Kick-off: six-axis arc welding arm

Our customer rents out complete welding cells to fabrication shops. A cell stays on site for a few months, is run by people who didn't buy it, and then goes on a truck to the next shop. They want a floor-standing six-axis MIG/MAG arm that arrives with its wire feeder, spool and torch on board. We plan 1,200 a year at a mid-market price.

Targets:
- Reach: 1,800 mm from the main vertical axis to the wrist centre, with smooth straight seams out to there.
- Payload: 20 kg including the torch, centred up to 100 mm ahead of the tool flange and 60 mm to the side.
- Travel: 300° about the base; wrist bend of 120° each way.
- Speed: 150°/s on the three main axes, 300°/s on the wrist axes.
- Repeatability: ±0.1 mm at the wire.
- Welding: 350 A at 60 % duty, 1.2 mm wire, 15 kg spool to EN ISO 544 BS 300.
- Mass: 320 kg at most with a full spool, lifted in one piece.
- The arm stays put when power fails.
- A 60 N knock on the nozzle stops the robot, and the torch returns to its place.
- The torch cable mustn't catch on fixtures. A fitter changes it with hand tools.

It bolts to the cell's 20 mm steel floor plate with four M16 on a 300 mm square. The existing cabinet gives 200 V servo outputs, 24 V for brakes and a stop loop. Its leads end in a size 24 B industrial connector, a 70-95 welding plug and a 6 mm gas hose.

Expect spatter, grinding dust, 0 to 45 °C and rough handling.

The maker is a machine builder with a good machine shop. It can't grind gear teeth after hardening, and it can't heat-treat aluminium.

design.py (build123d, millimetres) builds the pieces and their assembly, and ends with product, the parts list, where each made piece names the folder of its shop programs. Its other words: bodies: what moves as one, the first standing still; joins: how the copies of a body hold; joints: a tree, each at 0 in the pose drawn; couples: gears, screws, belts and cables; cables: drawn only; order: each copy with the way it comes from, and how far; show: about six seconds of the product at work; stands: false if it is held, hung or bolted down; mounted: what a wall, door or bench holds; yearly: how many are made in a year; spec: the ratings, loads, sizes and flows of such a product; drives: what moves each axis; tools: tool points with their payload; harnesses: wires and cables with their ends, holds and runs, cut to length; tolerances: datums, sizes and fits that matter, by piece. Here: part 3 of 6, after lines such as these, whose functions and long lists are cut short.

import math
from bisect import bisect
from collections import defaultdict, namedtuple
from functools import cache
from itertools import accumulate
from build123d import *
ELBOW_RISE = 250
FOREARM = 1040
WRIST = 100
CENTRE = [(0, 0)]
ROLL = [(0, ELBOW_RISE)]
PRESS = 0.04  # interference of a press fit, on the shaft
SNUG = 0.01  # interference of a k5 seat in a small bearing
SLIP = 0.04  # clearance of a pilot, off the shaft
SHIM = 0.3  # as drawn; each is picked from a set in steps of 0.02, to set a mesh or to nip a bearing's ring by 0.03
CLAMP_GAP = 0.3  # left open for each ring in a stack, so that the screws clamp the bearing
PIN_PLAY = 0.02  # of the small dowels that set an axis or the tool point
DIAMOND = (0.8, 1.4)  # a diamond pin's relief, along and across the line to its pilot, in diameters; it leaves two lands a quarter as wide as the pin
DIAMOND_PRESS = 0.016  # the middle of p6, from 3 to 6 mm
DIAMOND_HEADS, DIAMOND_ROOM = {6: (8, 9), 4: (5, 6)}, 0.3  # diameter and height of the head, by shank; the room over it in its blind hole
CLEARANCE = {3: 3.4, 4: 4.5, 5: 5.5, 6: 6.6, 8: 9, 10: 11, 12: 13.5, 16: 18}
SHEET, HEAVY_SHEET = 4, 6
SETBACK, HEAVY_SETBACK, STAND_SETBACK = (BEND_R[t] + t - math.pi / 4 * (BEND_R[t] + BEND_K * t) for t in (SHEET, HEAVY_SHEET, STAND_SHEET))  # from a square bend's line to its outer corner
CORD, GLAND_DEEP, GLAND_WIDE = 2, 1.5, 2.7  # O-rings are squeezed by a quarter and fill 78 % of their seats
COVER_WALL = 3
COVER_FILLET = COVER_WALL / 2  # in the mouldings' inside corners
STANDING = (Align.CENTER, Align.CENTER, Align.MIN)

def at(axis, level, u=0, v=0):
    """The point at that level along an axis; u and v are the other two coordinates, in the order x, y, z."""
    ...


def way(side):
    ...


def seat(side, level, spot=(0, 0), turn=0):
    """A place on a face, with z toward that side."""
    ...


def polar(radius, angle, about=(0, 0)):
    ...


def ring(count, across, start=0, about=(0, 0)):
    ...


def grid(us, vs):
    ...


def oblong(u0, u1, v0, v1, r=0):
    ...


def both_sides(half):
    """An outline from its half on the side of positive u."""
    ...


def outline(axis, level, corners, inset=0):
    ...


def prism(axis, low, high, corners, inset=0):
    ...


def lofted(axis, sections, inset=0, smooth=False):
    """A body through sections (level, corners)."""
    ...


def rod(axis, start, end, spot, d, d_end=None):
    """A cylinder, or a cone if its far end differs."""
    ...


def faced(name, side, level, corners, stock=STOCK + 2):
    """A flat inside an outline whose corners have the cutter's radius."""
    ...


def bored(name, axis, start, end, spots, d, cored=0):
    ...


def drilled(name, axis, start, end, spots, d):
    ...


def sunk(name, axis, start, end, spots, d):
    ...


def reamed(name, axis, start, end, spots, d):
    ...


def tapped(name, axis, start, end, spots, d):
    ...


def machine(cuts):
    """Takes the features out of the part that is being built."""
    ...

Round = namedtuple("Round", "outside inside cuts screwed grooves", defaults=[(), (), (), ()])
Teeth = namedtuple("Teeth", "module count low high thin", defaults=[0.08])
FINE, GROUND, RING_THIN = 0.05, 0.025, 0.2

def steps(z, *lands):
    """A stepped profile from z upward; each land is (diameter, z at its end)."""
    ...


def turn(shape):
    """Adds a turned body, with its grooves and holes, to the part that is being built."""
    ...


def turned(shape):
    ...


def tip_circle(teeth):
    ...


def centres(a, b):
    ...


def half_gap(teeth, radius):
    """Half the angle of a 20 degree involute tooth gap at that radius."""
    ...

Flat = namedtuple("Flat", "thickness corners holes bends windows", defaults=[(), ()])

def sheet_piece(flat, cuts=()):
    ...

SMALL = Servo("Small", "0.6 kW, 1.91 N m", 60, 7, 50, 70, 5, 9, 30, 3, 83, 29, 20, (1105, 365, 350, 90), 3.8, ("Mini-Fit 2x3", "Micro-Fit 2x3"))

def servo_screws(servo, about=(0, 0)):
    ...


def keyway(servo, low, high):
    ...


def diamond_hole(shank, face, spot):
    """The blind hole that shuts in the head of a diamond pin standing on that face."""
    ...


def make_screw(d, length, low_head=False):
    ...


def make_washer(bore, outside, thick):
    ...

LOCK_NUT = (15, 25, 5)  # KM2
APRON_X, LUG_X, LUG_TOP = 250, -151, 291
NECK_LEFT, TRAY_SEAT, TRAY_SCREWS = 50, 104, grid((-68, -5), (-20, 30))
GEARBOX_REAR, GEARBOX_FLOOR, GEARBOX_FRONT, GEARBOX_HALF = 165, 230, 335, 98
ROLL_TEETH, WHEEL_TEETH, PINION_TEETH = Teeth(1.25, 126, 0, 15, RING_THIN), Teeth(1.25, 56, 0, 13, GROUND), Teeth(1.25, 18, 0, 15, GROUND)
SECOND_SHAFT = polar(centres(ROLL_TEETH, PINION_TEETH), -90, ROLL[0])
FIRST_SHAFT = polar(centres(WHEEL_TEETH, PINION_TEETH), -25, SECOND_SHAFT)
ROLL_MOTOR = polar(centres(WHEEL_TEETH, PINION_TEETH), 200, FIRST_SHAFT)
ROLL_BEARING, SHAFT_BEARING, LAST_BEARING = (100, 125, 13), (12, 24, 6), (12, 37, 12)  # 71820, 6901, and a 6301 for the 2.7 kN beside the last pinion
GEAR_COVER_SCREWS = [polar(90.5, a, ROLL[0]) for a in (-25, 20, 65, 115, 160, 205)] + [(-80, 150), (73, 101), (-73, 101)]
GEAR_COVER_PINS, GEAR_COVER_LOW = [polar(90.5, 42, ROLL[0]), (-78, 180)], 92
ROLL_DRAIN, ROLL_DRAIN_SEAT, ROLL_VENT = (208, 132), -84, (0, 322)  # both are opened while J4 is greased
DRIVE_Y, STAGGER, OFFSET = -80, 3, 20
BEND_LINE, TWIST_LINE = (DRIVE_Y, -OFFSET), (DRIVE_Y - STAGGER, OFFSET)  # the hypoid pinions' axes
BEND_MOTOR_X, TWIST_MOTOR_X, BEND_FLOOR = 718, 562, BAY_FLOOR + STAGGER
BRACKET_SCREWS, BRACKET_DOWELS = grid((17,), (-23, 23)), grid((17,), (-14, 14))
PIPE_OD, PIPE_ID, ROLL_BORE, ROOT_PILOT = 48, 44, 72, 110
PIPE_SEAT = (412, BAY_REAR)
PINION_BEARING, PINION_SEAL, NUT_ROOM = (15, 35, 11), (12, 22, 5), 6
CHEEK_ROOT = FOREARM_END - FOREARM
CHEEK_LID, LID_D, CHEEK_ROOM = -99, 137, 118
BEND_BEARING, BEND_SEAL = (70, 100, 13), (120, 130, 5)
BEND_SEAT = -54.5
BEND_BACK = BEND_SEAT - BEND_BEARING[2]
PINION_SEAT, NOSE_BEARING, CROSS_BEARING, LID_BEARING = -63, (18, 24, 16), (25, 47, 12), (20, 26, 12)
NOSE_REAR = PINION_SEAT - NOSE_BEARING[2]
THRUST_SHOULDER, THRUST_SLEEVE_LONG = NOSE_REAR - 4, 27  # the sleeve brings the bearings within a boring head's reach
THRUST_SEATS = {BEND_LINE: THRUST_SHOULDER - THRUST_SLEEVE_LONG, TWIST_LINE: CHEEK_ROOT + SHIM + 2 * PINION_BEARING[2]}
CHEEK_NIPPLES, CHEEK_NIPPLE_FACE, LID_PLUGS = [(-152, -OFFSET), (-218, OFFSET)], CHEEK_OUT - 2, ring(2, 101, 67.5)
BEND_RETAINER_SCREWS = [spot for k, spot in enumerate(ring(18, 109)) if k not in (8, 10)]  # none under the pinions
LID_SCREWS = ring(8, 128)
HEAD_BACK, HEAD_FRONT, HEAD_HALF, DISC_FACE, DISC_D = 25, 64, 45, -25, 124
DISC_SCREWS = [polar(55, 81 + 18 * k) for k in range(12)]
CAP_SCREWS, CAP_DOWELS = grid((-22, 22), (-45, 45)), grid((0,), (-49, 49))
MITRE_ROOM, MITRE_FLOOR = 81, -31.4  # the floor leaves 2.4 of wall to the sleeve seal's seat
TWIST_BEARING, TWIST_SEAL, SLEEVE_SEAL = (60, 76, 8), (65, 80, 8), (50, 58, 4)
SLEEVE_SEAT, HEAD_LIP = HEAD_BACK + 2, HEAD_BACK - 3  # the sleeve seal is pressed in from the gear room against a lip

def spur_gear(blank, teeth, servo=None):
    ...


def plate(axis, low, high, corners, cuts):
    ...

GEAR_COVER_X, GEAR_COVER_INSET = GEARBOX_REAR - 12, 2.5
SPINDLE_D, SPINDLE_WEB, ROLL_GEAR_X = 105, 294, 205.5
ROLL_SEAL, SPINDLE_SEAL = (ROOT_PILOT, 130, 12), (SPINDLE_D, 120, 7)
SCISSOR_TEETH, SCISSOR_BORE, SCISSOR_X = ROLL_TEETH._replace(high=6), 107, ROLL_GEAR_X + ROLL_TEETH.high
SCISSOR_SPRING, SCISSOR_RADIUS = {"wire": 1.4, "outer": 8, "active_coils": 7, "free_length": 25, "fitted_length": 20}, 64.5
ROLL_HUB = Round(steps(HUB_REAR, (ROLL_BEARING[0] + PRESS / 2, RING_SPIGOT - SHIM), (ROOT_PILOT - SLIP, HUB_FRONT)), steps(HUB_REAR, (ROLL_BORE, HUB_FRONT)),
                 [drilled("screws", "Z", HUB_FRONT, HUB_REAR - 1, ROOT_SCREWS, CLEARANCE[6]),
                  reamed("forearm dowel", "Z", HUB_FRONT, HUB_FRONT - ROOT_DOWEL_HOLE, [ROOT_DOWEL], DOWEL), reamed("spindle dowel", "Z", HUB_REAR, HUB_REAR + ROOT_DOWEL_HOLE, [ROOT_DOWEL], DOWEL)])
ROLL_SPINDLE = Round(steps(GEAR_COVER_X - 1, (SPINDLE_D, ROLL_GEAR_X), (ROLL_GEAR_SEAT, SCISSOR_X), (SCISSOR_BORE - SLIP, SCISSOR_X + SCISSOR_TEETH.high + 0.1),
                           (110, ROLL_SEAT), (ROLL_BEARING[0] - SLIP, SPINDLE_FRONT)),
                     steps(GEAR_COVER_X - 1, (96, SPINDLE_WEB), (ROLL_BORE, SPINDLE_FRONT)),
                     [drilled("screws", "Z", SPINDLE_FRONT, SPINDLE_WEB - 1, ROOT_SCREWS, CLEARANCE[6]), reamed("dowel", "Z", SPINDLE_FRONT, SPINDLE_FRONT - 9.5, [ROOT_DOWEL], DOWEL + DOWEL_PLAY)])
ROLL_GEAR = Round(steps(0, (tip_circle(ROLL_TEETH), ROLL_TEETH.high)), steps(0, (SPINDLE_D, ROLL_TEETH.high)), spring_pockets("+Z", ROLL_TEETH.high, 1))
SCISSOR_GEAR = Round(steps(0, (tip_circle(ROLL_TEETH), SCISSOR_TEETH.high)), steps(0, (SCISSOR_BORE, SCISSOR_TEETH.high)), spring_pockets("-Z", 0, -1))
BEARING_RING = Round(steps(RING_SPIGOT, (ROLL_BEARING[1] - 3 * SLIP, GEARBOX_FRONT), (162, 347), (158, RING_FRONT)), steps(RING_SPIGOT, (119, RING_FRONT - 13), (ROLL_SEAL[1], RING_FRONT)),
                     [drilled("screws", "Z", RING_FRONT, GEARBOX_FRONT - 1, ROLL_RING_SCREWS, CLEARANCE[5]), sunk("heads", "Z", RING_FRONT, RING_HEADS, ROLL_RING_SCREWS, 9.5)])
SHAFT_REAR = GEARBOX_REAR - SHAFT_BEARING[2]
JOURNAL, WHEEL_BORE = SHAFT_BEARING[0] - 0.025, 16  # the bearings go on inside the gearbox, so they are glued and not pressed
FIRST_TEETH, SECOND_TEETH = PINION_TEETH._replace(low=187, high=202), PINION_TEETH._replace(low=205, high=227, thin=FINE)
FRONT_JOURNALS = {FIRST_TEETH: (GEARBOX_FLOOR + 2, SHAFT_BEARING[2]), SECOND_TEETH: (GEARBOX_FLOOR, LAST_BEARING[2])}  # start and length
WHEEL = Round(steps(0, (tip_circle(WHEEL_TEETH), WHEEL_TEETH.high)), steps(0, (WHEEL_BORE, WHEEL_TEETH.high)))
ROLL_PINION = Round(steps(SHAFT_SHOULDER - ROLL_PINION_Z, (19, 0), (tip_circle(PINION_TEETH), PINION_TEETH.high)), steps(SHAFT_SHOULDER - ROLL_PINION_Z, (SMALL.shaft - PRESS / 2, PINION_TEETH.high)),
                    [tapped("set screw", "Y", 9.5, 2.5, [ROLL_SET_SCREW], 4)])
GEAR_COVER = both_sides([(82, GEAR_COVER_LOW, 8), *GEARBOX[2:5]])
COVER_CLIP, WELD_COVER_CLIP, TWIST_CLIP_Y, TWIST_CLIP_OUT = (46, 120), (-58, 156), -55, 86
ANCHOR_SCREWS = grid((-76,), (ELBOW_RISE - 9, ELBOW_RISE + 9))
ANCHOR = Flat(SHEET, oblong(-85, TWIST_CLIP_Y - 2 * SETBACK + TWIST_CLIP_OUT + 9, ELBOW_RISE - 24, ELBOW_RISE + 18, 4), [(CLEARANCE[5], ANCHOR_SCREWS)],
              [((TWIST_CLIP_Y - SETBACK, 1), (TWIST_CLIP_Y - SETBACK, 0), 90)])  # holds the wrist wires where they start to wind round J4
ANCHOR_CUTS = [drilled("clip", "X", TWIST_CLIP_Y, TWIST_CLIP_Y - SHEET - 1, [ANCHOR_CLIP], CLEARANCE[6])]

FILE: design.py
GEAR_COVER_CUTS = [
    bored("spindle way", "X", GEARBOX_REAR, GEAR_COVER_X - 1, ROLL, SPINDLE_D + 3),
    bored("countershaft seats", "X", GEARBOX_REAR, SHAFT_REAR, [FIRST_SHAFT, SECOND_SHAFT], SHAFT_BEARING[1]),
    sunk("inner ring reliefs", "X", SHAFT_REAR, SHAFT_REAR - 1, [FIRST_SHAFT, SECOND_SHAFT], 20),
    bored("pinion way", "X", GEARBOX_REAR, GEAR_COVER_X - 1, [ROLL_MOTOR], 27),
    drilled("screws", "X", GEARBOX_REAR, GEAR_COVER_X - 1, GEAR_COVER_SCREWS, CLEARANCE[5]),
    reamed("dowels", "X", GEARBOX_REAR, GEAR_COVER_X - 1, GEAR_COVER_PINS, 6.05),
    tapped("motor screws", "X", GEARBOX_REAR, GEAR_COVER_X - 2, servo_screws(SMALL, ROLL_MOTOR), SMALL.screw),
    tapped("anchor screws", "X", GEARBOX_REAR, GEAR_COVER_X - 2, ANCHOR_SCREWS, 5),
    tapped("vent", "X", GEARBOX_REAR, GEAR_COVER_X - 3, [ROLL_VENT], 8),
    tapped("clip screws", "X", GEARBOX_REAR, GEAR_COVER_X - 2, [COVER_CLIP, WELD_COVER_CLIP], 6),
    bored("seal seat", "X", GEAR_COVER_X, GEAR_COVER_X + 7.5, ROLL, SPINDLE_SEAL[1], SPINDLE_D),
    bored("motor pilot", "X", GEAR_COVER_X, GEAR_COVER_X + 3.5, [ROLL_MOTOR], SMALL.pilot, 26),
]


def countershaft(teeth):
    """The wheel is pressed on against a collar behind the pinion."""
    front, long = FRONT_JOURNALS[teeth]
    return Round(steps(SHAFT_REAR, (JOURNAL, GEARBOX_REAR), (15.5, teeth.low - 17), (WHEEL_BORE + PRESS, teeth.low - 4), (19, teeth.low),
                       (tip_circle(teeth), teeth.high), (15.5, front), (JOURNAL, front + long)))


def make_roll_hub():
    return turned(ROLL_HUB)


def make_roll_spindle():
    return turned(ROLL_SPINDLE)


def make_roll_gear():
    return spur_gear(ROLL_GEAR, ROLL_TEETH)


def make_scissor_gear():
    return spur_gear(SCISSOR_GEAR, SCISSOR_TEETH)


def make_scissor_spring():
    return coil_spring(SCISSOR_SPRING)


def make_bearing_ring():
    return turned(BEARING_RING)


def make_first_countershaft():
    return spur_gear(countershaft(FIRST_TEETH), FIRST_TEETH)


def make_second_countershaft():
    return spur_gear(countershaft(SECOND_TEETH), SECOND_TEETH)


def make_counter_wheel():
    return spur_gear(WHEEL, WHEEL_TEETH)


def make_roll_pinion():
    return spur_gear(ROLL_PINION, PINION_TEETH, SMALL)


def make_gear_cover():
    with BuildPart() as cover:
        add(prism("X", GEAR_COVER_X, GEARBOX_REAR, GEAR_COVER, GEAR_COVER_INSET))
        machine(GEAR_COVER_CUTS)
    return cover.part


def make_wire_anchor():
    return sheet_piece(ANCHOR, ANCHOR_CUTS)


PIPE_REAR = 146


def make_torch_pipe():
    with BuildPart() as pipe:
        with BuildSketch(Plane.XY.offset(PIPE_REAR)):
            Circle(PIPE_OD / 2)
            Circle(PIPE_ID / 2, mode=Mode.SUBTRACT)
        extrude(amount=PIPE_SEAT[1] - PIPE_REAR)
    return pipe.part


def make_dowel(d, length):
    return turned(Round(steps(0, (d, length))))


def make_diamond_pin(shank, length):
    """Its p6 shank is pressed in up to the g6 head, with x pointing at the pilot."""
    head, height = DIAMOND_HEADS[shank]
    along, across = (share * head / 2 for share in DIAMOND)
    with BuildPart() as pin:
        turn(Round(steps(0, (shank + DIAMOND_PRESS, length), (head - SNUG, length + height))))
        with BuildSketch(Plane.XY.offset(length)):
            Circle(head)
            Polygon((along, 0), (0, across), (-along, 0), (0, -across), mode=Mode.SUBTRACT)
        extrude(amount=height, mode=Mode.SUBTRACT)
    return pin.part


# ---------------------------------------------------------------- wrist drives
BRACKET_FOOT = BEND_FLOOR - 7
BRACKET = [(0, BEND_FLOOR, 0), (0, DRIVE_Y - 30, 0), (8, DRIVE_Y - 30, 0), (8, BRACKET_FOOT, 0), (26, BRACKET_FOOT, 0), (26, BEND_FLOOR, 0)]
BRACKET_HALF = 29.5
BRACKET_CUTS = [bored("motor pilot", "X", 0, 8.5, [(DRIVE_Y, 0)], SMALL.pilot), tapped("motor screws", "X", 0, 10, servo_screws(SMALL, (DRIVE_Y, 0)), SMALL.screw),
                drilled("foot screws", "Y", BEND_FLOOR, BRACKET_FOOT - 1, BRACKET_SCREWS, CLEARANCE[6]), reamed("dowels", "Y", BEND_FLOOR, BRACKET_FOOT - 1, BRACKET_DOWELS, 4 + PIN_PLAY)]
COUPLING_LONG, COUPLING_GAP, TAIL, CROSS_PIN = 32, 15, 14, 3  # the gap lies behind it, to the motor's face; a shaft goes in by its tail
DRIVE_SHAFT_LONG = BEND_MOTOR_X - TWIST_MOTOR_X - COUPLING_LONG + 2 * TAIL


def pin_holes(d, *levels):
    return [drilled("cross pins", "Y", d / 2, -d / 2 - 1, [(0, z) for z in levels], CROSS_PIN)]


# The jaw couplings have no backlash and give 0.13 across. One takes a motor's shaft by its key, and any other by a spring pin.
COUPLING_D = 20
COUPLING = Round(steps(0, (COUPLING_D, COUPLING_LONG)), steps(0, (SMALL.shaft, COUPLING_LONG)), pin_holes(COUPLING_D, TAIL / 2, COUPLING_LONG - TAIL / 2),
                 grooves=[(COUPLING_D - 2, z, z + 1) for z in (11, 20)])
DRIVE_SHAFT = Round(steps(0, (SMALL.shaft - SLIP, TAIL), (12, DRIVE_SHAFT_LONG - TAIL), (SMALL.shaft - SLIP, DRIVE_SHAFT_LONG)), (), pin_holes(SMALL.shaft, TAIL / 2, DRIVE_SHAFT_LONG - TAIL / 2))
# The two hypoid rings face each other, with both pinions between them at their rims. Each pinion lies nearer its own ring, and its tips pass the other ring's by 1.
# Each set comes lapped from a gear maker, and runs in the cheek's own bearings. Its teeth aren't drawn: a pinion stands over its tips, a ring to its roots
# The rated torques push the pinions along with 3.1 and 1.9 kN, and aside with 1.1 and 0.7.
# At a friction of 0.05 the sets are 44 and 58 % efficient: 1.91 N m at the motor gives 70 N m at J5's ring and 56 at J6's.
Hypoid = namedtuple("Hypoid", "module starts count")
BEND_SET, TWIST_SET = Hypoid(1.1, 1, 82), Hypoid(0.9, 2, 100)
BEND_RATIO, TWIST_RATIO = (gear.count / gear.starts for gear in (BEND_SET, TWIST_SET))
PINION_PITCH_D, PINION_FACE = 14, (-44, -25)
BEND_ROOTS, TWIST_ROOTS = -BEND_LINE[0] - PINION_PITCH_D / 2 - 1.25 * BEND_SET.module, -TWIST_LINE[0] + PINION_PITCH_D / 2 + 1.25 * TWIST_SET.module
HUB_FLANGE, HUB_END = 50.5, 61
BEND_RING_BACK, BEND_RING_HEADS = HUB_END + SHIM, BEND_ROOTS - 4.2
BEND_RING_CIRCLE, BEND_PIN_IN = 56, 5.5
BEND_RING_SCREWS, BEND_RING_PIN = ring(12, BEND_RING_CIRCLE, 15), (BEND_RING_CIRCLE / 2, 0)
CROSS_SEAT = HEAD_HALF - 2
CROSS_GAP = (CROSS_SEAT + CROSS_BEARING[2], 63)  # from the cross shaft's bearing to the J6 ring
CROSS_SPACER = Round(steps(CROSS_GAP[0], (31, CROSS_GAP[1])), steps(CROSS_GAP[0], (CROSS_BEARING[0] + 0.1, CROSS_GAP[1])))  # faced to suit, it sets that ring's mesh
HEX_START, CROSS_END, TWIST_RING_BACK = 76, 90, 97
BEND_HUB = Round(steps(CROSS_SEAT, (MITRE_ROOM - SLIP, HEAD_HALF), (BEND_SEAL[0], HUB_FLANGE), (78, -BEND_SEAT), (BEND_BEARING[0] + PRESS / 2, HUB_END)),
                 steps(CROSS_SEAT, (CROSS_BEARING[1] - SNUG, CROSS_GAP[0]), (41, HUB_END)),
                 [tapped("head screws", "Z", HUB_FLANGE, HEAD_HALF - 2, DISC_SCREWS, 4), tapped("ring gear screws", "Z", HUB_END, HUB_END - 8, BEND_RING_SCREWS, 4),
                  reamed("ring gear pin", "Z", HUB_END, HUB_END - BEND_PIN_IN - 0.5, [BEND_RING_PIN], 4)])
# The retainer is screwed down hard on the cheek, and nips the bearing over a shim. J4's peak pulls a screw with 1.45 kN, of the 2.5 that it is tightened to.
RETAINER_LOW, RETAINER_TOP = SHIM - BEND_BACK, SHIM - BEND_BACK + 5
BEND_RETAINER = Round(steps(RETAINER_LOW, (CHEEK_ROOM - 0.2, RETAINER_TOP)), steps(RETAINER_LOW, (92, RETAINER_TOP)),
                      [faced("way for the J5 pinion", "+Z", RETAINER_TOP - 2.3, oblong(-66, -30, -OFFSET - 7, 7 - OFFSET, 4), 2.3),
                       drilled("screws", "Z", RETAINER_TOP, RETAINER_LOW - 1, BEND_RETAINER_SCREWS, CLEARANCE[4])])
# The forearm clamps J5's thrust pair through this tube, which grows as the cheek does. Its groove and holes pass the grease.
SPACER_ENDS, SPACER_BORE, SPACER_PORT = (CHEEK_ROOT + SHIM, THRUST_SEATS[BEND_LINE] - 2 * PINION_BEARING[2]), 28, CHEEK_NIPPLES[0][0]
PINION_SPACER = Round(steps(SPACER_ENDS[0], (PINION_BEARING[1] - 0.1, SPACER_ENDS[1])), (), [drilled("grease holes", "Y", 17, -18, [(0, SPACER_PORT)], 4)], grooves=[(32.5, SPACER_PORT - 4, SPACER_PORT + 4)])
THRUST_SLEEVE = Round(steps(THRUST_SEATS[BEND_LINE], (PINION_BEARING[1] - 0.6, THRUST_SHOULDER)), steps(THRUST_SEATS[BEND_LINE], (SPACER_BORE, THRUST_SHOULDER)))
LID_IN, LID_TOP = TWIST_RING_BACK + 0.7, 5 - CHEEK_LID
LID = Round([*steps(LID_IN, (CHEEK_ROOM - SLIP, -CHEEK_LID), (LID_D, LID_TOP)), (112, LID_TOP), (40, LID_TOP + 10)], (),
            [drilled("screws", "Z", -CHEEK_LID, LID_TOP + 1, LID_SCREWS, CLEARANCE[4]), tapped("grease outlets", "Z", LID_IN, LID_TOP + 5, LID_PLUGS, 8)])
LID_SEAT = [bored("bearing seat", "Z", LID_IN, LID_IN + LID_BEARING[2] + 0.5, CENTRE, LID_BEARING[1])]
DRIVE_HEX, HEX_PLAY = [(*p, 1) for p in ring(6, 24)], 0.12  # across the flats; the round seat before it centres the ring

# The mitre pair: 30 teeth of module 2.5, with the cones' apex at the wrist centre. Once they are hardened, a shim behind each sets the tightest place to 0.05 of play.
MITRE = Teeth(2.5, 30, 32, 42, FINE)
MITRE_CONE = MITRE.module * MITRE.count / math.sqrt(2)
MITRE_BLANK = [(70.3, MITRE.low), (78.4, 35.7), (78.4, 36.5), (67.4, MITRE.high)]
CROSS_GEAR = Round(MITRE_BLANK + steps(MITRE.high, (31, CROSS_SEAT - SHIM), (CROSS_BEARING[0] + SNUG, CROSS_END)), (), [tapped("end screw", "Z", CROSS_END, CROSS_END - 18, CENTRE, 8)])
TWIST_END = HEAD_FRONT + TWIST_BEARING[2] + 2 - CLAMP_GAP
FLANGE_BORE, FLANGE_SCREWS, FLANGE_DOWELS = 46, ring(8, 54, 22.5), ring(4, 53)  # the dowels alone bear the peak torque, with 150 MPa
FLANGE_DOWEL_ZONE = 0.02  # they also centre the flange, so their holes keep this true position in both pieces
TWIST_GEAR = Round(steps(HEAD_BACK, (SLEEVE_SEAL[0], MITRE.low)) + MITRE_BLANK + steps(MITRE.high, (66, HEAD_FRONT - SHIM), (TWIST_BEARING[0] + PRESS / 2, TWIST_END)),
                   steps(HEAD_BACK, (FLANGE_BORE, TWIST_END)), [tapped("flange screws", "Z", TWIST_END, TWIST_END - 9, FLANGE_SCREWS, 3), reamed("flange dowels", "Z", TWIST_END, TWIST_END - 5, FLANGE_DOWELS, 3)])
TWIST_RETAINER = Round(steps(0, (84 - SLIP, 4 - SHIM)), steps(0, (71, 4 - SHIM)))
SHIMS = {"J4": (119, 124.8), "Pinion": (29, 34.8), "J5": (70.2, 78), "J5 outer": (92, 99.8), "J5 mesh": (61, 69.5), "Cross": (25.2, 31), "Twist": (60.2, 66), "J6": (71, 83.8)}  # bore, outside


def make_motor_bracket():
    return plate("Z", -BRACKET_HALF, BRACKET_HALF, BRACKET, BRACKET_CUTS)


def make_coupling():
    with BuildPart() as coupling:
        turn(COUPLING)
        add(keyway(SMALL, 0, 32), mode=Mode.SUBTRACT)
    return coupling.part


def make_drive_shaft():
    return turned(DRIVE_SHAFT)


def pinion_thread(line):
    """From where to where the lock nut's thread runs."""
    end = THRUST_SEATS[line] - 2 * PINION_BEARING[2]
    return end - LOCK_NUT[2] - 0.5, end


def make_hypoid_pinion(gear, line):
    tail = BEND_MOTOR_X + COUPLING_GAP + COUPLING_LONG - FOREARM
    shank = steps(tail - TAIL, (SMALL.shaft - SLIP, tail), *zip((PINION_SEAL[0], LOCK_NUT[0]), pinion_thread(line)), (PINION_BEARING[0] + SNUG, THRUST_SEATS[line]),
                  (20, THRUST_SEATS[line] + 3), *[(PINION_SEAL[0], NOSE_REAR - 6)] * (line == TWIST_LINE), (NOSE_BEARING[0], PINION_FACE[0] - 6))
    tips = PINION_PITCH_D + 2 * gear.module
    return turned(Round([*shank, (tips, PINION_FACE[0]), (tips, PINION_FACE[1])], (), pin_holes(SMALL.shaft, tail - TAIL / 2)))


def make_bend_ring():
    holes = [drilled("screws", "Z", BEND_ROOTS, HUB_END, BEND_RING_SCREWS, CLEARANCE[4]), sunk("heads", "Z", BEND_ROOTS, BEND_RING_HEADS, BEND_RING_SCREWS, 7.5),
             diamond_hole(4, HUB_END, BEND_RING_PIN)]
    outside = steps(BEND_RING_BACK, (BEND_BEARING[0] - SLIP / 2, SHIM - BEND_BACK), (BEND_SET.module * BEND_SET.count, BEND_ROOTS))
    return turned(Round(outside, steps(BEND_RING_BACK, (42, BEND_ROOTS)), holes))


def make_twist_ring():
    """Its journal runs in the lid, so that the cross shaft is borne on both sides of the mesh."""
    end = LID_IN + LID_BEARING[2]
    outside = steps(CROSS_GAP[1], (36, TWIST_ROOTS), (TWIST_SET.module * TWIST_SET.count, TWIST_RING_BACK), (LID_BEARING[0], end))
    with BuildPart() as gear:
        turn(Round(outside, steps(CROSS_GAP[1], (CROSS_BEARING[0] + SLIP, HEX_START + 0.3), (CLEARANCE[8], TWIST_RING_BACK + 3), (13.5, end))))
        add(prism("Z", HEX_START, CROSS_END + 0.5, DRIVE_HEX, -HEX_PLAY / 2), mode=Mode.SUBTRACT)
    return gear.part


def make_cross_spacer():
    return turned(CROSS_SPACER)


def make_bend_hub():
    return turned(BEND_HUB)


def make_bend_retainer():
    return turned(BEND_RETAINER)


def make_thrust_sleeve():
    return turned(THRUST_SLEEVE)


def make_pinion_spacer():
    with BuildPart() as spacer:
        turn(PINION_SPACER)
        add(rod("Z", *SPACER_ENDS, (0, 0), SPACER_BORE), mode=Mode.SUBTRACT)
    return spacer.part


def make_cheek_lid():
    with BuildPart() as lid:
        turn(LID)
        machine(LID_SEAT)
    return lid.part


def mitre_gap(share=1):
    """Flank, root and flank of the gap that lies on +x, at that share of the way from the apex to the back cone."""
    def spot(side, modules):
        radius = MITRE_CONE + modules * MITRE.module
        angle = side * half_gap(MITRE._replace(count=MITRE.count * math.sqrt(2)), radius)
        rise = radius * math.cos(angle) - MITRE_CONE
        return (Vector(MITRE_CONE + rise, 0, MITRE_CONE - rise) / math.sqrt(2) + Vector(0, radius * math.sin(angle))) * share

    arcs = [(1, 1.2), (1, 0), (1, -1)], [(1, -1), (0, -1.25), (-1, -1)], [(-1, -1), (-1, 0), (-1, 1.2)]
    return [Edge.make_three_point_arc(*(spot(*p) for p in arc)) for arc in arcs]


def cut_mitre_gaps():
    sections = [Wire([*edges, Edge.make_line(edges[-1] @ 1, edges[0] @ 0)]) for edges in (mitre_gap(0.7), mitre_gap(1.1))]
    with PolarLocations(0, MITRE.count):
        add(Solid.make_loft(sections, True), mode=Mode.SUBTRACT)


def make_cross_gear():
    with BuildPart() as gear:
        turn(CROSS_GEAR)
        cut_mitre_gaps()
        add(rod("Z", HEX_START, CROSS_END, (0, 0), 30) - prism("Z", HEX_START - 1, CROSS_END, DRIVE_HEX), mode=Mode.SUBTRACT)
    return gear.part


def make_twist_gear():
    with BuildPart() as gear:
        turn(TWIST_GEAR)
        cut_mitre_gaps()
    return gear.part


CAP_FRONT = 86
CAP = both_sides([(23, -56, 3), (HEAD_HALF, -34, 3), (HEAD_HALF, 34, 3), (23, 56, 3)])
CAP_CUTS = [
    bored("J6 bearing seat", "X", HEAD_FRONT, HEAD_FRONT + TWIST_BEARING[2], CENTRE, TWIST_BEARING[1]),
    bored("flange way", "X", HEAD_FRONT + TWIST_BEARING[2], CAP_FRONT + 1, CENTRE, 71),
    drilled("screws", "X", HEAD_FRONT, CAP_FRONT + 1, CAP_SCREWS, CLEARANCE[5]),
    reamed("dowels", "X", HEAD_FRONT, HEAD_FRONT + 6, CAP_DOWELS, 4 + PIN_PLAY),
    bored("seal seat", "X", CAP_FRONT, CAP_FRONT - 9, CENTRE, TWIST_SEAL[1], 70),
    sunk("screw heads", "X", CAP_FRONT, CAP_FRONT - 6, CAP_SCREWS, 9.5),
    sunk("mastering spot", "Y", HEAD_HALF, HEAD_HALF - 1, [((HEAD_FRONT + CAP_FRONT) / 2, 0)], 7),
]


def make_twist_retainer():
    return turned(TWIST_RETAINER)


def make_head_cap():
    return plate("X", HEAD_FRONT, CAP_FRONT, CAP, CAP_CUTS)


# ---------------------------------------------------------------- flange and torch; z = 0 is the flange's face
FLANGE_D, FLANGE_BACK = 80, HEAD_FRONT + TWIST_BEARING[2] - WRIST
TOOL_HOLES, TOOL_PIN = ring(8, 68), polar(34, 22.5)
TOOL_SCREWS, MOUNT_SCREWS = TOOL_HOLES[::2], ring(4, 62, 45)
FLANGE = Round(steps(FLANGE_BACK, (TWIST_SEAL[0], -13), (FLANGE_D - SLIP, 0)), steps(FLANGE_BACK, (TWIST_BEARING[0] + 2 * SLIP, FLANGE_BACK + 2), (FLANGE_BORE, 0)),
               [sunk("screw heads", "Z", 0, -13, FLANGE_SCREWS, 6), drilled("screws", "Z", -13, FLANGE_BACK, FLANGE_SCREWS, CLEARANCE[3]),
                tapped("tool screws", "Z", 0, -9, TOOL_HOLES, 4), reamed("tool pin", "Z", 0, -6, [TOOL_PIN], 4),
                reamed("gear dowels", "Z", FLANGE_BACK + 2, FLANGE_BACK + 6.5, FLANGE_DOWELS, 3 + PIN_PLAY)])
ADAPTER_BACK, ADAPTER_FRONT = -12, 5
ADAPTER = oblong(-53, 53, -53, 53, 52)
ADAPTER_CUTS = [
    bored("flange pilot", "Z", ADAPTER_BACK, 0, CENTRE, FLANGE_D),
    bored("cable way", "Z", 0, ADAPTER_FRONT + 1, CENTRE, 52),
    drilled("tool screws", "Z", 0, ADAPTER_FRONT + 1, TOOL_SCREWS, CLEARANCE[4]),
    reamed("tool pin", "Z", 0, ADAPTER_FRONT + 1, [TOOL_PIN], 4.05),
]
MOUNT_Z, MOUNT_FLOOR, MOUNT_D, CAP_Z, SEAT_Z, NUT_Z, HOLDER_END = 28, 44, 102, 88, 104, 152, 174
# The wrist bush keeps the torch cable off the steel of J6's bore; the insulator holds its collar
BUSH_REAR, BUSH_COLLAR = HEAD_LIP - WRIST, 2
WRIST_BUSH = Round(steps(BUSH_REAR, (FLANGE_BORE - 0.15, 0), (51, BUSH_COLLAR)), [(44, BUSH_REAR), *steps(BUSH_REAR + 6, (41, BUSH_COLLAR))])
INSULATOR = Round(steps(BUSH_COLLAR, (52 - 2 * SLIP, ADAPTER_FRONT), (82, MOUNT_Z)), steps(BUSH_COLLAR, (FLANGE_BORE - 2, ADAPTER_FRONT + 1), (48, MOUNT_Z)),
                  [sunk("screw heads", "Z", MOUNT_Z, 13, TOOL_SCREWS, 8), drilled("tool screws", "Z", 13, ADAPTER_FRONT - 1, TOOL_SCREWS, CLEARANCE[4]),
                   tapped("mount screws", "Z", MOUNT_Z, MOUNT_Z - 16, MOUNT_SCREWS, 5)])
# The crash mount. A spring of 434 N seats three balls between two hardened rings, the holder's ball plate and the seat ring, so the torch comes back to its place.
# It is a shut cartridge: the works draw the spring down with an M12 bolt in the power block, and lock the cap on with compound.
# To change the torch cable, four cone-point screws are slackened, the mount is drawn off its ring, and the cable is unplugged and unscrewed behind it.
MOUNT_RIM, HOLDER_BACK, PLATE_BACK, BALL_Z, BALL_D = 99, 87, 92, 97, 6
RING_D, RING_TOP, RING_SCREW_SEAT, RING_PIN, CLAMP_Z, CLAMP_SCREW = 79, 39, 33.5, (31, 0), 33, (5, 10)
CLAMP_SIDES, CLAMP_REACH = ["+X", "+Y", "-X", "-Y"], 47.1
MOUNT_RING = Round([(RING_D - 8, MOUNT_Z), (RING_D - 8, CLAMP_Z - 1), (RING_D - 2 * SLIP, CLAMP_Z + 3 - SLIP), (RING_D - 2 * SLIP, RING_TOP)], steps(MOUNT_Z, (49, RING_TOP)),
                   [sunk("screw heads", "Z", RING_TOP, RING_SCREW_SEAT, MOUNT_SCREWS, 9), drilled("screws", "Z", RING_SCREW_SEAT, MOUNT_Z - 1, MOUNT_SCREWS, CLEARANCE[5]),
                    reamed("clock pin", "Z", RING_TOP, RING_TOP - 6, [RING_PIN], 4)])
BALLS, SEAT_PINS, SWITCHES = ring(3, 73), ring(2, 90, 90), ring(2, 56, 90)
MOUNT = Round([(87, MOUNT_Z + CLAMP_GAP), (MOUNT_D, 39), (MOUNT_D, CAP_Z), *steps(CAP_Z, (96, MOUNT_RIM))], steps(MOUNT_Z + CLAMP_GAP, (RING_D, RING_TOP), (FLANGE_BORE - 2, MOUNT_FLOOR), (86, MOUNT_RIM)),
              [reamed("clock pin", "Z", RING_TOP, MOUNT_FLOOR + 1, [RING_PIN], 4 + PIN_PLAY), tapped("switches", "Z", RING_TOP, MOUNT_FLOOR + 2, SWITCHES, 6),
               *(tapped("clamp screws", axis, 49 * side, 37 * side, [(0, CLAMP_Z)], CLAMP_SCREW[0]) for axis in "XY" for side in (1, -1)),
               reamed("seat pins", "Z", MOUNT_RIM, MOUNT_RIM - 5, SEAT_PINS, 2)], [(96, 1.5, MOUNT_RIM, CAP_Z + 3, True)], [(99, 44, 47), (99, 51, 54), (93.6, CAP_Z, CAP_Z + 3)])
SEAT_RING = Round(steps(MOUNT_RIM, (94.2, SEAT_Z)), steps(MOUNT_RIM, (64, SEAT_Z)),
                  [reamed("ball seats", "Z", MOUNT_RIM, SEAT_Z + 1, BALLS, 4.5), reamed("pins", "Z", MOUNT_RIM, SEAT_Z + 1, SEAT_PINS, 2 + PIN_PLAY)])
CAP_END, LEAD_COLLAR, DUST_RING = 124, 217, (60, 74, 6)
MOUNT_CAP = Round([(MOUNT_D, CAP_Z + CLAMP_GAP), (MOUNT_D, 111), (78, CAP_END)], steps(CAP_Z + CLAMP_GAP, (96, 100), (94.4, SEAT_Z), (DUST_RING[1], SEAT_Z + DUST_RING[2]), (68, CAP_END)),
                  (), [(96, 1.5, CAP_Z + CLAMP_GAP, 100, False)])
MOUNT_SPRING = {"wire": 6, "outer": 84, "active_coils": 2.5, "free_length": 82, "fitted_length": HOLDER_BACK - MOUNT_FLOOR}
# The touch post takes the touch signal through the holder, from a lug inside the mount to one outside
POST_SPOT, POST_D, POST_ENDS, LEAD_HOLDER = (-22.5, 0), 8, (HOLDER_BACK - 1, 138), 133
TOUCH_POST = Round(steps(POST_ENDS[0], (POST_D, POST_ENDS[1])), (),
                   [tapped("inner lug", "Z", POST_ENDS[0], POST_ENDS[0] + 8, CENTRE, 3), tapped("outer lug", "X", -POST_D / 2, POST_D / 2 + 1, [(0, LEAD_HOLDER)], 3)])
BLOCK_BACK, BLOCK_COLLAR, NECK_NUT_D, STEM_COLLAR, CORE_END, INDEX_PIN = 86, NUT_Z - 4, 36, 180, 183, (12, 0)
HOLDER = Round(steps(HOLDER_BACK, (83, PLATE_BACK), (DUST_RING[0], NUT_Z - 1)), steps(HOLDER_BACK, (30, BLOCK_COLLAR), (40.2, NUT_Z - 1)),
               [drilled("touch post", "Z", HOLDER_BACK, POST_ENDS[1], [POST_SPOT], POST_D + 0.1),
                drilled("lug screw", "X", -DUST_RING[0] / 2, POST_SPOT[0], [(0, LEAD_HOLDER)], 3.2)])
# Each ball lies on a ring of contact in its hole's cone, with 940 MPa at most; the holder's flange is only squeezed flat between plate and spring.
BALL_CONE = BALL_Z - BALL_D / 2 / math.cos(math.radians(20)) + (BALL_D + 0.1) / 2 * math.tan(math.radians(20))
BALL_PLATE = Round(steps(PLATE_BACK, (83, BALL_Z + 1)), steps(PLATE_BACK, (DUST_RING[0] + 2 * SLIP, BALL_Z + 1)), [drilled("ball seats", "Z", BALL_Z + 1, BALL_CONE, BALLS, BALL_D + 0.1)])

# The neck is clocked by a pin, and clamped on the power block by brass alone: the nut's core on the block's thread.
POWER_BLOCK = Round(steps(BLOCK_BACK, (30 + 2 * PRESS, BLOCK_COLLAR), (40, NUT_Z - 1), (NECK_NUT_D, HOLDER_END)), steps(BLOCK_BACK, (10, 150), (16, HOLDER_END)),
                    [tapped("torch cable", "Z", BLOCK_BACK, BLOCK_BACK + 16, CENTRE, 12), reamed("index pin", "Z", HOLDER_END, HOLDER_END - 5.5, [INDEX_PIN], 3)],
                    [(NECK_NUT_D, 1.5, HOLDER_END, NUT_Z + 2, True)], [(NECK_NUT_D - 2.4, NUT_Z - 1, NUT_Z + 2)])
SWIVEL, LEAD_SOCKET = (10, 19), (-11.3, 0)  # the collar that carries the control leads' socket
CABLE_END = Round(steps(SWIVEL[0], (28, SWIVEL[1]), (16, BLOCK_BACK - 4), (24, BLOCK_BACK), (12, BLOCK_BACK + 12)), steps(SWIVEL[0], (6, BLOCK_BACK + 12)))
NUT_CORE = Round(steps(NUT_Z, (42 + 2 * PRESS, CORE_END)), steps(NUT_Z, (NECK_NUT_D, 175), (NECK_NUT_D - 1.6, STEM_COLLAR), (24.4, CORE_END)), (), [(NECK_NUT_D, 1.5, NUT_Z, 175, False)])
NECK_NUT = Round([(56, NUT_Z), (56, 162), (46, 188)], steps(NUT_Z, (42, CORE_END), (36.4, 188)), [sunk("flutes", "Z", 188, 164, ring(6, 57, 30), 12)])
# The copper tube carries current, gas and wire; the jacket takes the touch signal to the nozzle. Each is bent by itself.
# The jacket needs 5.5 of room to swing on over the tube's bend, and has 6; collar and insulator centre it, and silicone is poured in between.
Tube = namedtuple("Tube", "d wall start leg")
NECK_KNEE, NECK_ANGLE, NECK_RADIUS = 289, 22, 110
SWAN_NECK, NECK_POTTING, NECK_JACKET = Tube(13, 2, 184, 56), Tube(19, 3, 203, 48), Tube(20, 0.5, 203, 54)
GAS_SEAL_Z, STEM_END = 160, 198
NECK_STEM = Round(steps(152, (16 - SLIP, HOLDER_END), (33, STEM_COLLAR), (24, STEM_END)), steps(152, (8, SWAN_NECK.start), (SWAN_NECK.d + 0.1, STEM_END)),
                  [reamed("index pin", "Z", HOLDER_END, HOLDER_END + 3.5, [INDEX_PIN], 3 + PIN_PLAY)], grooves=[(16 - 2 * GLAND_DEEP, GAS_SEAL_Z - GLAND_WIDE / 2, GAS_SEAL_Z + GLAND_WIDE / 2)])
COLLAR_BUSH = Round(steps(CORE_END + 0.5, (36, 191), (28, NECK_JACKET.start)), [(30, CORE_END + 0.5), *steps(190, (24.1, STEM_END), (17, NECK_JACKET.start))])
NECK_COLLAR = Round([*steps(191, (36, 198)), (32, 210), (32, 221), (26, 221), (26, 229)], steps(191, (28.1, NECK_JACKET.start), (NECK_JACKET.d, 229)),
                    [tapped("lead screw", "X", -16, -8, [(0, LEAD_COLLAR)], 3)], (), [(28, 210, 213)])
# From here on z runs from the neck's knee.
NECK_THREAD, TIP_SEAT = (10, 1, 12), 92  # size, pitch, depth
DIFFUSER = Round(steps(46, (10, SWAN_NECK.leg), (12.8, 72), (12, TIP_SEAT)), steps(46, (5, TIP_SEAT)),
                 [tapped("contact tip", "Z", TIP_SEAT, 81, CENTRE, 6), drilled("gas holes", "X", 6, -7, [(0, 77)], 2.5)], [(10, 1, 46, 54, True)], [(8.6, 54, SWAN_NECK.leg)])
NOZZLE_INSULATOR = Round(steps(NECK_POTTING.leg, (NECK_POTTING.d - 0.1, NECK_JACKET.leg), (17, 70)), steps(NECK_POTTING.leg, (SWAN_NECK.d + 0.1, 70)))
NOZZLE_SEAT = Round([(22.5, 40), (25, 46), (25, 56), *steps(56, (22, 67))], steps(40, (NECK_JACKET.d, NECK_JACKET.leg), (17.2, 67)), (), [(22, 1, 67, 58.5, True)], [(20.6, 56, 58.5)])
NOZZLE = Round([(26, 56), (26, 102), (21.5, 106), (21, 123)], [*steps(56, (22, 69), (20.9, 99)), (17, 103), (17, 123)], (), [(22, 1, 56, 69, False)], [(24.4, 78, 81), (24.4, 95, 98)])


def make_flange():
    return turned(FLANGE)


def make_adapter():
    return plate("Z", ADAPTER_BACK, ADAPTER_FRONT, ADAPTER, ADAPTER_CUTS)


def make_wrist_bush():
    return turned(WRIST_BUSH)


def make_insulator():
    return turned(INSULATOR)


def make_mount():
    return turned(MOUNT)


def make_mount_ring():
    return turned(MOUNT_RING)


def make_ball_plate():
    return turned(BALL_PLATE)


def make_seat_ring():
    return turned(SEAT_RING)


def make_ball():
    with BuildPart() as ball:
        Sphere(BALL_D / 2)
    return ball.part


def make_crash_switch():
    """Its plunger ends 0.3 short of the holder, opens after 0.5 and goes in by 8."""
    reach = HOLDER_BACK - MOUNT_FLOOR - 0.3
    return turned(Round(steps(RING_TOP - MOUNT_FLOOR + 0.5, (6, 0), (10, reach - 10), (4, reach))))


def make_touch_post():
    return turned(TOUCH_POST)


def make_cable_end():
    with BuildPart() as end:
        turn(CABLE_END)
        with Locations((0, 0, SWIVEL[1] + 1)), GridLocations(1, 18, 1, 2):  # spanner flats
            Box(16, 4, 8, align=STANDING, mode=Mode.SUBTRACT)
    return end.part


def make_mount_cap():
    return turned(MOUNT_CAP)


def coil_spring(spring):
    return make_washer(spring["outer"] - 2 * spring["wire"], spring["outer"], spring["fitted_length"])


def make_mount_spring():
    return coil_spring(MOUNT_SPRING)


def make_holder():
    return turned(HOLDER)


def make_power_block():
    return turned(POWER_BLOCK)


def make_nut_core():
    return turned(NUT_CORE)


def make_neck_nut():
    return turned(NECK_NUT)


def make_neck_collar():
    return turned(NECK_COLLAR)


def make_neck_stem():
    return turned(NECK_STEM)


def make_collar_bush():
    return turned(COLLAR_BUSH)


def neck_tube(tube):
    with BuildPart() as neck:
        with BuildLine(Plane.XZ) as path:
            FilletPolyline((0, tube.start), (0, NECK_KNEE), polar(tube.leg, 90 - NECK_ANGLE, (0, NECK_KNEE)), radius=NECK_RADIUS)
        with BuildSketch(Plane.XY.offset(tube.start)):
            Circle(tube.d / 2)
            Circle(tube.d / 2 - tube.wall, mode=Mode.SUBTRACT)
        sweep(path=path.line)
        if tube is SWAN_NECK:
            with Locations(Plane(path.line @ 1, z_dir=path.line % 1)):
                Hole(NECK_THREAD[0] / 2, NECK_THREAD[2])
    return neck.part


def make_swan_neck():
    return neck_tube(SWAN_NECK)


def make_neck_potting():
    return neck_tube(NECK_POTTING)


def make_neck_jacket():
    return neck_tube(NECK_JACKET)


def make_diffuser():
    return turned(DIFFUSER)


def make_nozzle_insulator():
    return turned(NOZZLE_INSULATOR)


def make_nozzle_seat():
    return turned(NOZZLE_SEAT)


def make_nozzle():
    return turned(NOZZLE)


def make_contact_tip():
    return turned(Round([*steps(-8, (6, 0), (8, 20)), (5, 26)], steps(-8, (1.4, 26))))


# ---------------------------------------------------------------- wire feeder, in the elbow's frame
TRAY_RIGHT, TRAY_LEFT, TRAY_REAR, TRAY_FRONT = -43, 112, -322, 15
FEEDER_PLATE_Y = (TRAY_RIGHT + SHEET, TRAY_RIGHT + SHEET + 15)
FEEDER_SCREWS, WIRE_DRIVE_SCREWS = grid((-300, -105), (205, 275)), grid((-270, -136), (214, 246))
HOOD_SCREWS = [(-89, 292), (-394, 300), (-394, 215), (-160, 176)]
TRAY_CLIPS, FLANGE_CLIPS = [(-125, 20), (-290, 40)], [(-298, 21), (-105, 21)]


def on_right_flange(x, z):
    return x, TRAY_RIGHT + 2 * SETBACK - (z - TRAY_SEAT)


def on_left_flange(x, z):
    return x, TRAY_LEFT - 2 * SETBACK + (z - TRAY_SEAT)


TRAY = Flat(SHEET, [(*on_right_flange(TRAY_REAR, 295), 8), (*on_right_flange(-80, 295), 8), (*on_right_flange(-62, 200), 10), (*on_right_flange(TRAY_FRONT, 175), 8),
                    (*on_left_flange(TRAY_FRONT, 136), 4), (*on_left_flange(TRAY_REAR, 136), 4)],
            [(CLEARANCE[8], TRAY_SCREWS), (CLEARANCE[6], [on_right_flange(*p) for p in FEEDER_SCREWS])],
            [((0, TRAY_LEFT - SETBACK), (1, TRAY_LEFT - SETBACK), 90), ((1, TRAY_RIGHT + SETBACK), (0, TRAY_RIGHT + SETBACK), 90)])
TRAY_CUTS = [drilled("clips", "Z", 0, SHEET + 1, TRAY_CLIPS, CLEARANCE[6]), drilled("clips", "Y", TRAY_LEFT, TRAY_LEFT - SHEET - 1, FLANGE_CLIPS, CLEARANCE[6])]
HOOD_LEAN, HOOD_FALL = 5.5, 0.03  # it rises toward its crown, and its top falls to the rear
HOOD_SECTIONS = [(y, [(rear + c, low, 4), (front - c, low, 4), (front, low + c, 4), (front, top - c, 4), (front - c, top, 4),
                      *((x, top - HOOD_FALL * (front - rear - 2 * c) - drop, 4) for x, drop in ((rear + c, 0), (rear, c))), (rear, low + c, 4)])
                 for y, rear, front, low, top, c in ((-60, -386, -96, 183, 337, 16), (182, -380, -102, 188, 332, 16), (198, -368, -114, 198, 322, 9))]
# The window in the hood's top is a door. It swings up on a friction hinge, so that wire is threaded and rolls are changed with all lines connected.
DOOR_X, DOOR_HALF, HINGE_HALF, HINGE_R, HINGE_LEAF = -232, 113, 30, 4, 2
DOOR_WAY = [(DOOR_X - DOOR_HALF + 3, -60, 0), (DOOR_X + DOOR_HALF - 3, -60, 0), (DOOR_X + DOOR_HALF - 9, 44, 8), (DOOR_X - DOOR_HALF + 9, 44, 8)]
DOOR = Flat(3, oblong(-DOOR_HALF, DOOR_HALF, HINGE_R + 1, 95, 8), [(CLEARANCE[4], grid((-20, 20), (28,))), (16, [(0, 70)])])
HINGE_SCREWS = grid((-20, 20), (-20,))


def door_frames():
    """On the hinge's axis: one upright as the plate's back, and one that lies as the hood's top."""
    front, rear, crown = ((Rot(HOOD_LEAN, 0, 0) * Pos(at("Y", HOOD_SECTIONS[k][0], *HOOD_SECTIONS[k][1][n][:2]))).position for k, n in ((0, 4), (0, 5), (1, 4)))
    top = Plane(front, z_dir=(front - rear).cross(crown - front)).offset(DOOR.thickness + HINGE_LEAF)
    origin, along = top.intersect(Axis((DOOR_X, FEEDER_PLATE_Y[0] - HINGE_R, 0), (0, 0, 1))), way("Y").cross(top.z_dir)
    return Plane(origin, along, along.cross(way("Y"))).location, Plane(origin, along, top.z_dir).location


HINGE_FRAME, DOOR_FRAME = door_frames()
FEEDER_PLATE = [(-403, 182, 8), (-175, 168, 20), (-98, 168, 8), (-81, 285, 20), (-81, 303, 8), (-114, 333, 8), (-403, 324.5, 12)]
FEEDER_PLATE_CUTS = [tapped("tray screws", "Y", FEEDER_PLATE_Y[0], FEEDER_PLATE_Y[1] + 2, FEEDER_SCREWS, 6),
                     tapped("hood screws", "Y", FEEDER_PLATE_Y[0], FEEDER_PLATE_Y[1] + 2, HOOD_SCREWS, 5),
                     tapped("hinge screws", "Y", FEEDER_PLATE_Y[0], FEEDER_PLATE_Y[1] + 2, [tuple((HINGE_FRAME * Pos(x, 0, z)).position)[::2] for x, z in HINGE_SCREWS], 4),
                     drilled("drive screws", "Y", FEEDER_PLATE_Y[0], FEEDER_PLATE_Y[1] + 1, WIRE_DRIVE_SCREWS, CLEARANCE[5]),
                     sunk("screw heads", "Y", FEEDER_PLATE_Y[0], FEEDER_PLATE_Y[0] + 9, WIRE_DRIVE_SCREWS, 10)]
HOOD_NOTCHES = [(-115, -90, 24), (-395, -370, 14)]  # torch socket, wire inlet
NOTCH_FLARE = 14  # their lower edges lean 4 degrees or more from the hood's draw
HOOD_PANEL = [(-352, 138, 4), (-128, 138, 4), (-126, 210, 0), (-354, 210, 0)]  # a shallow field in its top
CONTROL_SOCKET, POWER_SOCKET, GAS_INLET = (100, 303), (98, 240), (130, 228)
HOOD_CUTS = [drilled("screws", "Y", FEEDER_PLATE_Y[1], FEEDER_PLATE_Y[1] + COVER_WALL + 1, HOOD_SCREWS, CLEARANCE[5]),
             drilled("plugs", "X", -99, -106, [CONTROL_SOCKET, POWER_SOCKET], 25), drilled("gas hose", "X", -383, -376, [GAS_INLET], 14)]
# Groove and pressure roll leave 1.0 for the 1.2 wire. It lifts each pressure arm against the spring in its knob, which is set to 150 N at the roll,
# and the four rolls pull with 60 N. The arms swing up for threading; they are drawn shut and have no joints
FEED_TEETH, FEED_PINION_TEETH, FEED_ROLL_D = Teeth(1, 41, 10, 16), Teeth(1, 20, 10, 16), 40
FEED_PINION = (-203, ELBOW_RISE - centres(FEED_TEETH, FEED_TEETH) / 2)
FEED_ROLLS = ring(2, 2 * centres(FEED_TEETH, FEED_PINION_TEETH), 0, FEED_PINION)
PRESSURE_ROLLS = [(x, z + centres(FEED_TEETH, FEED_TEETH)) for x, z in FEED_ROLLS]
PRESSURE_Y, PRESSURE_PIVOT, PRESSURE_KNOB, PRESSURE_FLOOR, PRESSURE_BOLT, PRESSURE_TOP = 4, (7, 290), 62, 256, 262, 292  # from the pinion outward
VALVE_X, TERMINAL_X, TORCH_SOCKET_X, TORCH_PLUG_END = -369, -110, -84, 84


def make_tray():
    return sheet_piece(TRAY, TRAY_CUTS)


def make_feeder_plate():
    return plate("Y", *FEEDER_PLATE_Y, FEEDER_PLATE, FEEDER_PLATE_CUTS)


def hood_form(inset=0):
    (a, rim), (b, shoulder), (c, crown) = HOOD_SECTIONS
    rim, shoulder = ([(x, z, r + inset / 2) for x, z, r in corners] for corners in (rim, shoulder))
    sections = [outline("Y", a - inset, rim, inset), outline("Y", b - inset / 3, shoulder, inset), outline("Y", c - inset, crown, inset / 2)]
    form = Solid.make_loft(sections, True)
    if inset:  # behind shoulder and crown
        form = form.fillet(COVER_FILLET, [e for e in form.edges() if abs((e @ 1 - e @ 0).Y) < 0.01 and e.center().Y > a])
    return form.rotate(Axis.X, HOOD_LEAN)


def hood_extent():
    with BuildPart() as extent:
        add(prism("Y", FEEDER_PLATE_Y[1], 230, oblong(-420, -70, 130, 400)))
        add([prism("X", low, high, [(-60, ELBOW_RISE - r - NOTCH_FLARE, 0), (r, ELBOW_RISE - r, r - 2), (r, ELBOW_RISE + r, r - 2), (-60, ELBOW_RISE + r + 3, 0)]) for low, high, r in HOOD_NOTCHES], mode=Mode.SUBTRACT)
        add(prism("Z", 315, 400, DOOR_WAY), mode=Mode.SUBTRACT)
    return extent.part


def hood_tabs():
    return [seat("+Y", FEEDER_PLATE_Y[1], spot, turn) * lofted("Z", [(0, oblong(-16, 7.5, -9.5, 9.5, 6.5)), (COVER_WALL, oblong(-16, 7, -9, 9, 6))])
            for spot, turn in zip(HOOD_SCREWS, (0, 180, 180, 90))]


def hood_shell():
    with BuildPart() as hood:
        add(hood_form())
        add(hood_extent(), mode=Mode.INTERSECT)
        add(hood_tabs())
        add(hood_form(COVER_WALL), mode=Mode.SUBTRACT)
        crown = HOOD_SECTIONS[-1][0]
        add(prism("X", -400, -90, [(crown - 0.8, 260, 0), (crown + 1, 258, 0), (crown + 1, 262, 0)]).rotate(Axis.X, HOOD_LEAN), mode=Mode.SUBTRACT)  # seam
        add(prism("Z", 310, 400, HOOD_PANEL).rotate(Axis.X, HOOD_LEAN) - hood_form(0.6), mode=Mode.SUBTRACT)
    return hood.part


def make_hood():
    with BuildPart() as hood:
        add(hood_shell())
        machine(HOOD_CUTS)
    return hood.part


def make_door():
    return sheet_piece(DOOR)


def make_hinge_leaf():
    with BuildPart() as leaf:
        add(prism("Y", HINGE_R - HINGE_LEAF, HINGE_R, oblong(-HINGE_HALF, HINGE_HALF, -28, -1, 0.5)))
        add(rod("X", -HINGE_HALF, HINGE_HALF, (0, 0), 2 * HINGE_R - 0.4))
        add(rod("X", -15.1, 15.1, (0, 0), 2 * HINGE_R + 2), mode=Mode.SUBTRACT)
        add(rod("X", -16, 16, (0, 0), 4))
        machine([drilled("screws", "Y", 0, HINGE_R + 1, HINGE_SCREWS, CLEARANCE[4])])
    return leaf.part


def make_hinge_flap():
    with BuildPart() as flap:
        add(prism("Z", -HINGE_LEAF, 0, both_sides([(15, 0, 0), (15, 8, 0), (HINGE_HALF, 8, 2), (HINGE_HALF, 35, 2)])))
        add(rod("X", -15, 15, (0, 0), 2 * HINGE_R - 0.4))
        add(rod("X", -15, 15, (0, 0), 4.06), mode=Mode.SUBTRACT)
        with Locations(*DOOR.holes[0][1]):
            Hole(CLEARANCE[4] / 2)
    return flap.part


WIRE_DRIVE_CUTS = [tapped("plate screws", "Y", FEEDER_PLATE_Y[1], FEEDER_PLATE_Y[1] + 13, WIRE_DRIVE_SCREWS, 5)]


def make_wire_drive():
    """Feed plate with its gearmotor, gas valve, torch socket and terminal bracket."""
    with BuildPart() as drive:
        add(prism("Y", FEEDER_PLATE_Y[1], 44, oblong(-284, -122, 203, 297, 8)))
        add(prism("Y", -9, 17, oblong(-258, -148, 200, 300)), mode=Mode.SUBTRACT)
        add(prism("Y", -19.2, 27.2, oblong(-278, -128, PRESSURE_FLOOR, 300)), mode=Mode.SUBTRACT)
        add([rod("Y", -20, 28, (FEED_PINION[0] + side * PRESSURE_PIVOT[0], PRESSURE_PIVOT[1]), 6) for side in (1, -1)])
        add([rod("Y", -22.05, 30.05, (FEED_PINION[0] + side * PRESSURE_KNOB, PRESSURE_BOLT), 8.06) for side in (1, -1)], mode=Mode.SUBTRACT)
        add(rod("Y", 44, 160, (FEED_PINION[0], 258), 76))
        add(prism("X", -135, TERMINAL_X, oblong(36, 124, 218, 322, 6)))
        add(prism("X", VALVE_X, -280, oblong(30, 146, 215, 241, 4)))
        add(rod("X", -123, TORCH_SOCKET_X, ROLL[0], 40))
        add(rod("X", -400, -283, ROLL[0], 20))
        add(rod("X", -401, 0, ROLL[0], 3), mode=Mode.SUBTRACT)
        add([rod("Y", -19, 27, spot, 12.06) for spot in [*FEED_ROLLS, FEED_PINION]], mode=Mode.SUBTRACT)
        add([rod("X", TERMINAL_X - 14, TERMINAL_X, spot, 23) for spot in (CONTROL_SOCKET, POWER_SOCKET)], mode=Mode.SUBTRACT)
        add(rod("X", VALVE_X, VALVE_X + 10, GAS_INLET, 12), mode=Mode.SUBTRACT)
        machine(WIRE_DRIVE_CUTS)
    return drive.part


def make_pressure_arm():
    """A fork about the middle of the drive."""
    roll = (PRESSURE_ROLLS[0][0] - FEED_PINION[0], PRESSURE_ROLLS[0][1])
    with BuildPart() as arm:
        add(prism("Y", -23, 23, [(1, 296, 5), (1, 284, 5), (23, 260, 8), (40, 260, 8), (56, 280, 4), (72, 280, 2), (72, PRESSURE_TOP, 1), (48, PRESSURE_TOP, 4), (40, 296, 4)]))
        add(prism("Y", -13, 13, oblong(0, 54, 250, 300)), mode=Mode.SUBTRACT)
        add([rod("Y", -23, 23, roll, 12.06), rod("Y", -23, 23, PRESSURE_PIVOT, 6.06)], mode=Mode.SUBTRACT)
        add(prism("Z", 270, 300, oblong(PRESSURE_KNOB - 3.2, 80, -3.2, 3.2, 3)), mode=Mode.SUBTRACT)
    return arm.part


def make_pressure_knob():
    """A swing bolt with its spring cup and knob."""
    with BuildPart() as knob:
        turn(Round(steps(PRESSURE_BOLT, (6, PRESSURE_TOP), (15, PRESSURE_TOP + 14), (19, PRESSURE_TOP + 30))))
        add(rod("Y", -26, 26, (0, PRESSURE_BOLT), 8))
    return knob.part


def geared_roll(*tread):
    return spur_gear(Round(steps(-18.95, (12, -8), *tread, (20, FEED_TEETH.low), (tip_circle(FEED_TEETH), FEED_TEETH.high), (12, 26.95))), FEED_TEETH)


def make_feed_roll():
    return geared_roll((FEED_ROLL_D + 1.2, -0.6), (FEED_ROLL_D, 0.6), (FEED_ROLL_D + 1.2, 8))


def make_pressure_roll():
    return geared_roll((FEED_ROLL_D, 8))


def make_feed_pinion():
    return spur_gear(Round(steps(-18.95, (12, FEED_TEETH.low), (tip_circle(FEED_PINION_TEETH), FEED_TEETH.high), (12, 26.95))), FEED_PINION_TEETH)


def make_torch_plug():
    x = TORCH_SOCKET_X
    with BuildPart() as plug:
        turn(Round(steps(x - 10, (47, x + 16), (44, TORCH_PLUG_END - 26), (46, TORCH_PLUG_END)), steps(x - 10, (40, x), (3, TORCH_PLUG_END)),
                   grooves=[(44, TORCH_PLUG_END - back, TORCH_PLUG_END - back + 2) for back in (7, 14, 21)]))
        add(seat("+X", 21, (0, x + 30)) * make_screw(4, 6))  # holds its shell
    return plug.part


def make_control_plug():
    return turned(Round(steps(-12, (23, 14), (34, 40), (28, 56), (32, 72), (16, 96))))


def make_power_plug():
    with BuildPart() as plug:
        turn(Round([*steps(-12, (23, 14), (46, 60)), (43, 64), (36, 66)]))
        add(rod("Y", 0, -82, (0, 42), 30, 24))
    return plug.part


# ---------------------------------------------------------------- spool and stand, in the turret's frame
SPOOL, SPOOL_D, SPOOL_Y = (-289, 506), 300, (226, 329)  # EN ISO 544 BS 300
STAND_Y, POST_TOP, GUIDE_SLOPE = 200, 703, 22
POST_SCREWS = [(-194, 642), (-194, 375), (-326, 375)]
STAND_FILLET = 25  # over the foot, where each swing of J1 twists the plate


def on_gusset(y, z):
    return LUG_X - 2 * STAND_SETBACK + (STAND_Y - y), z
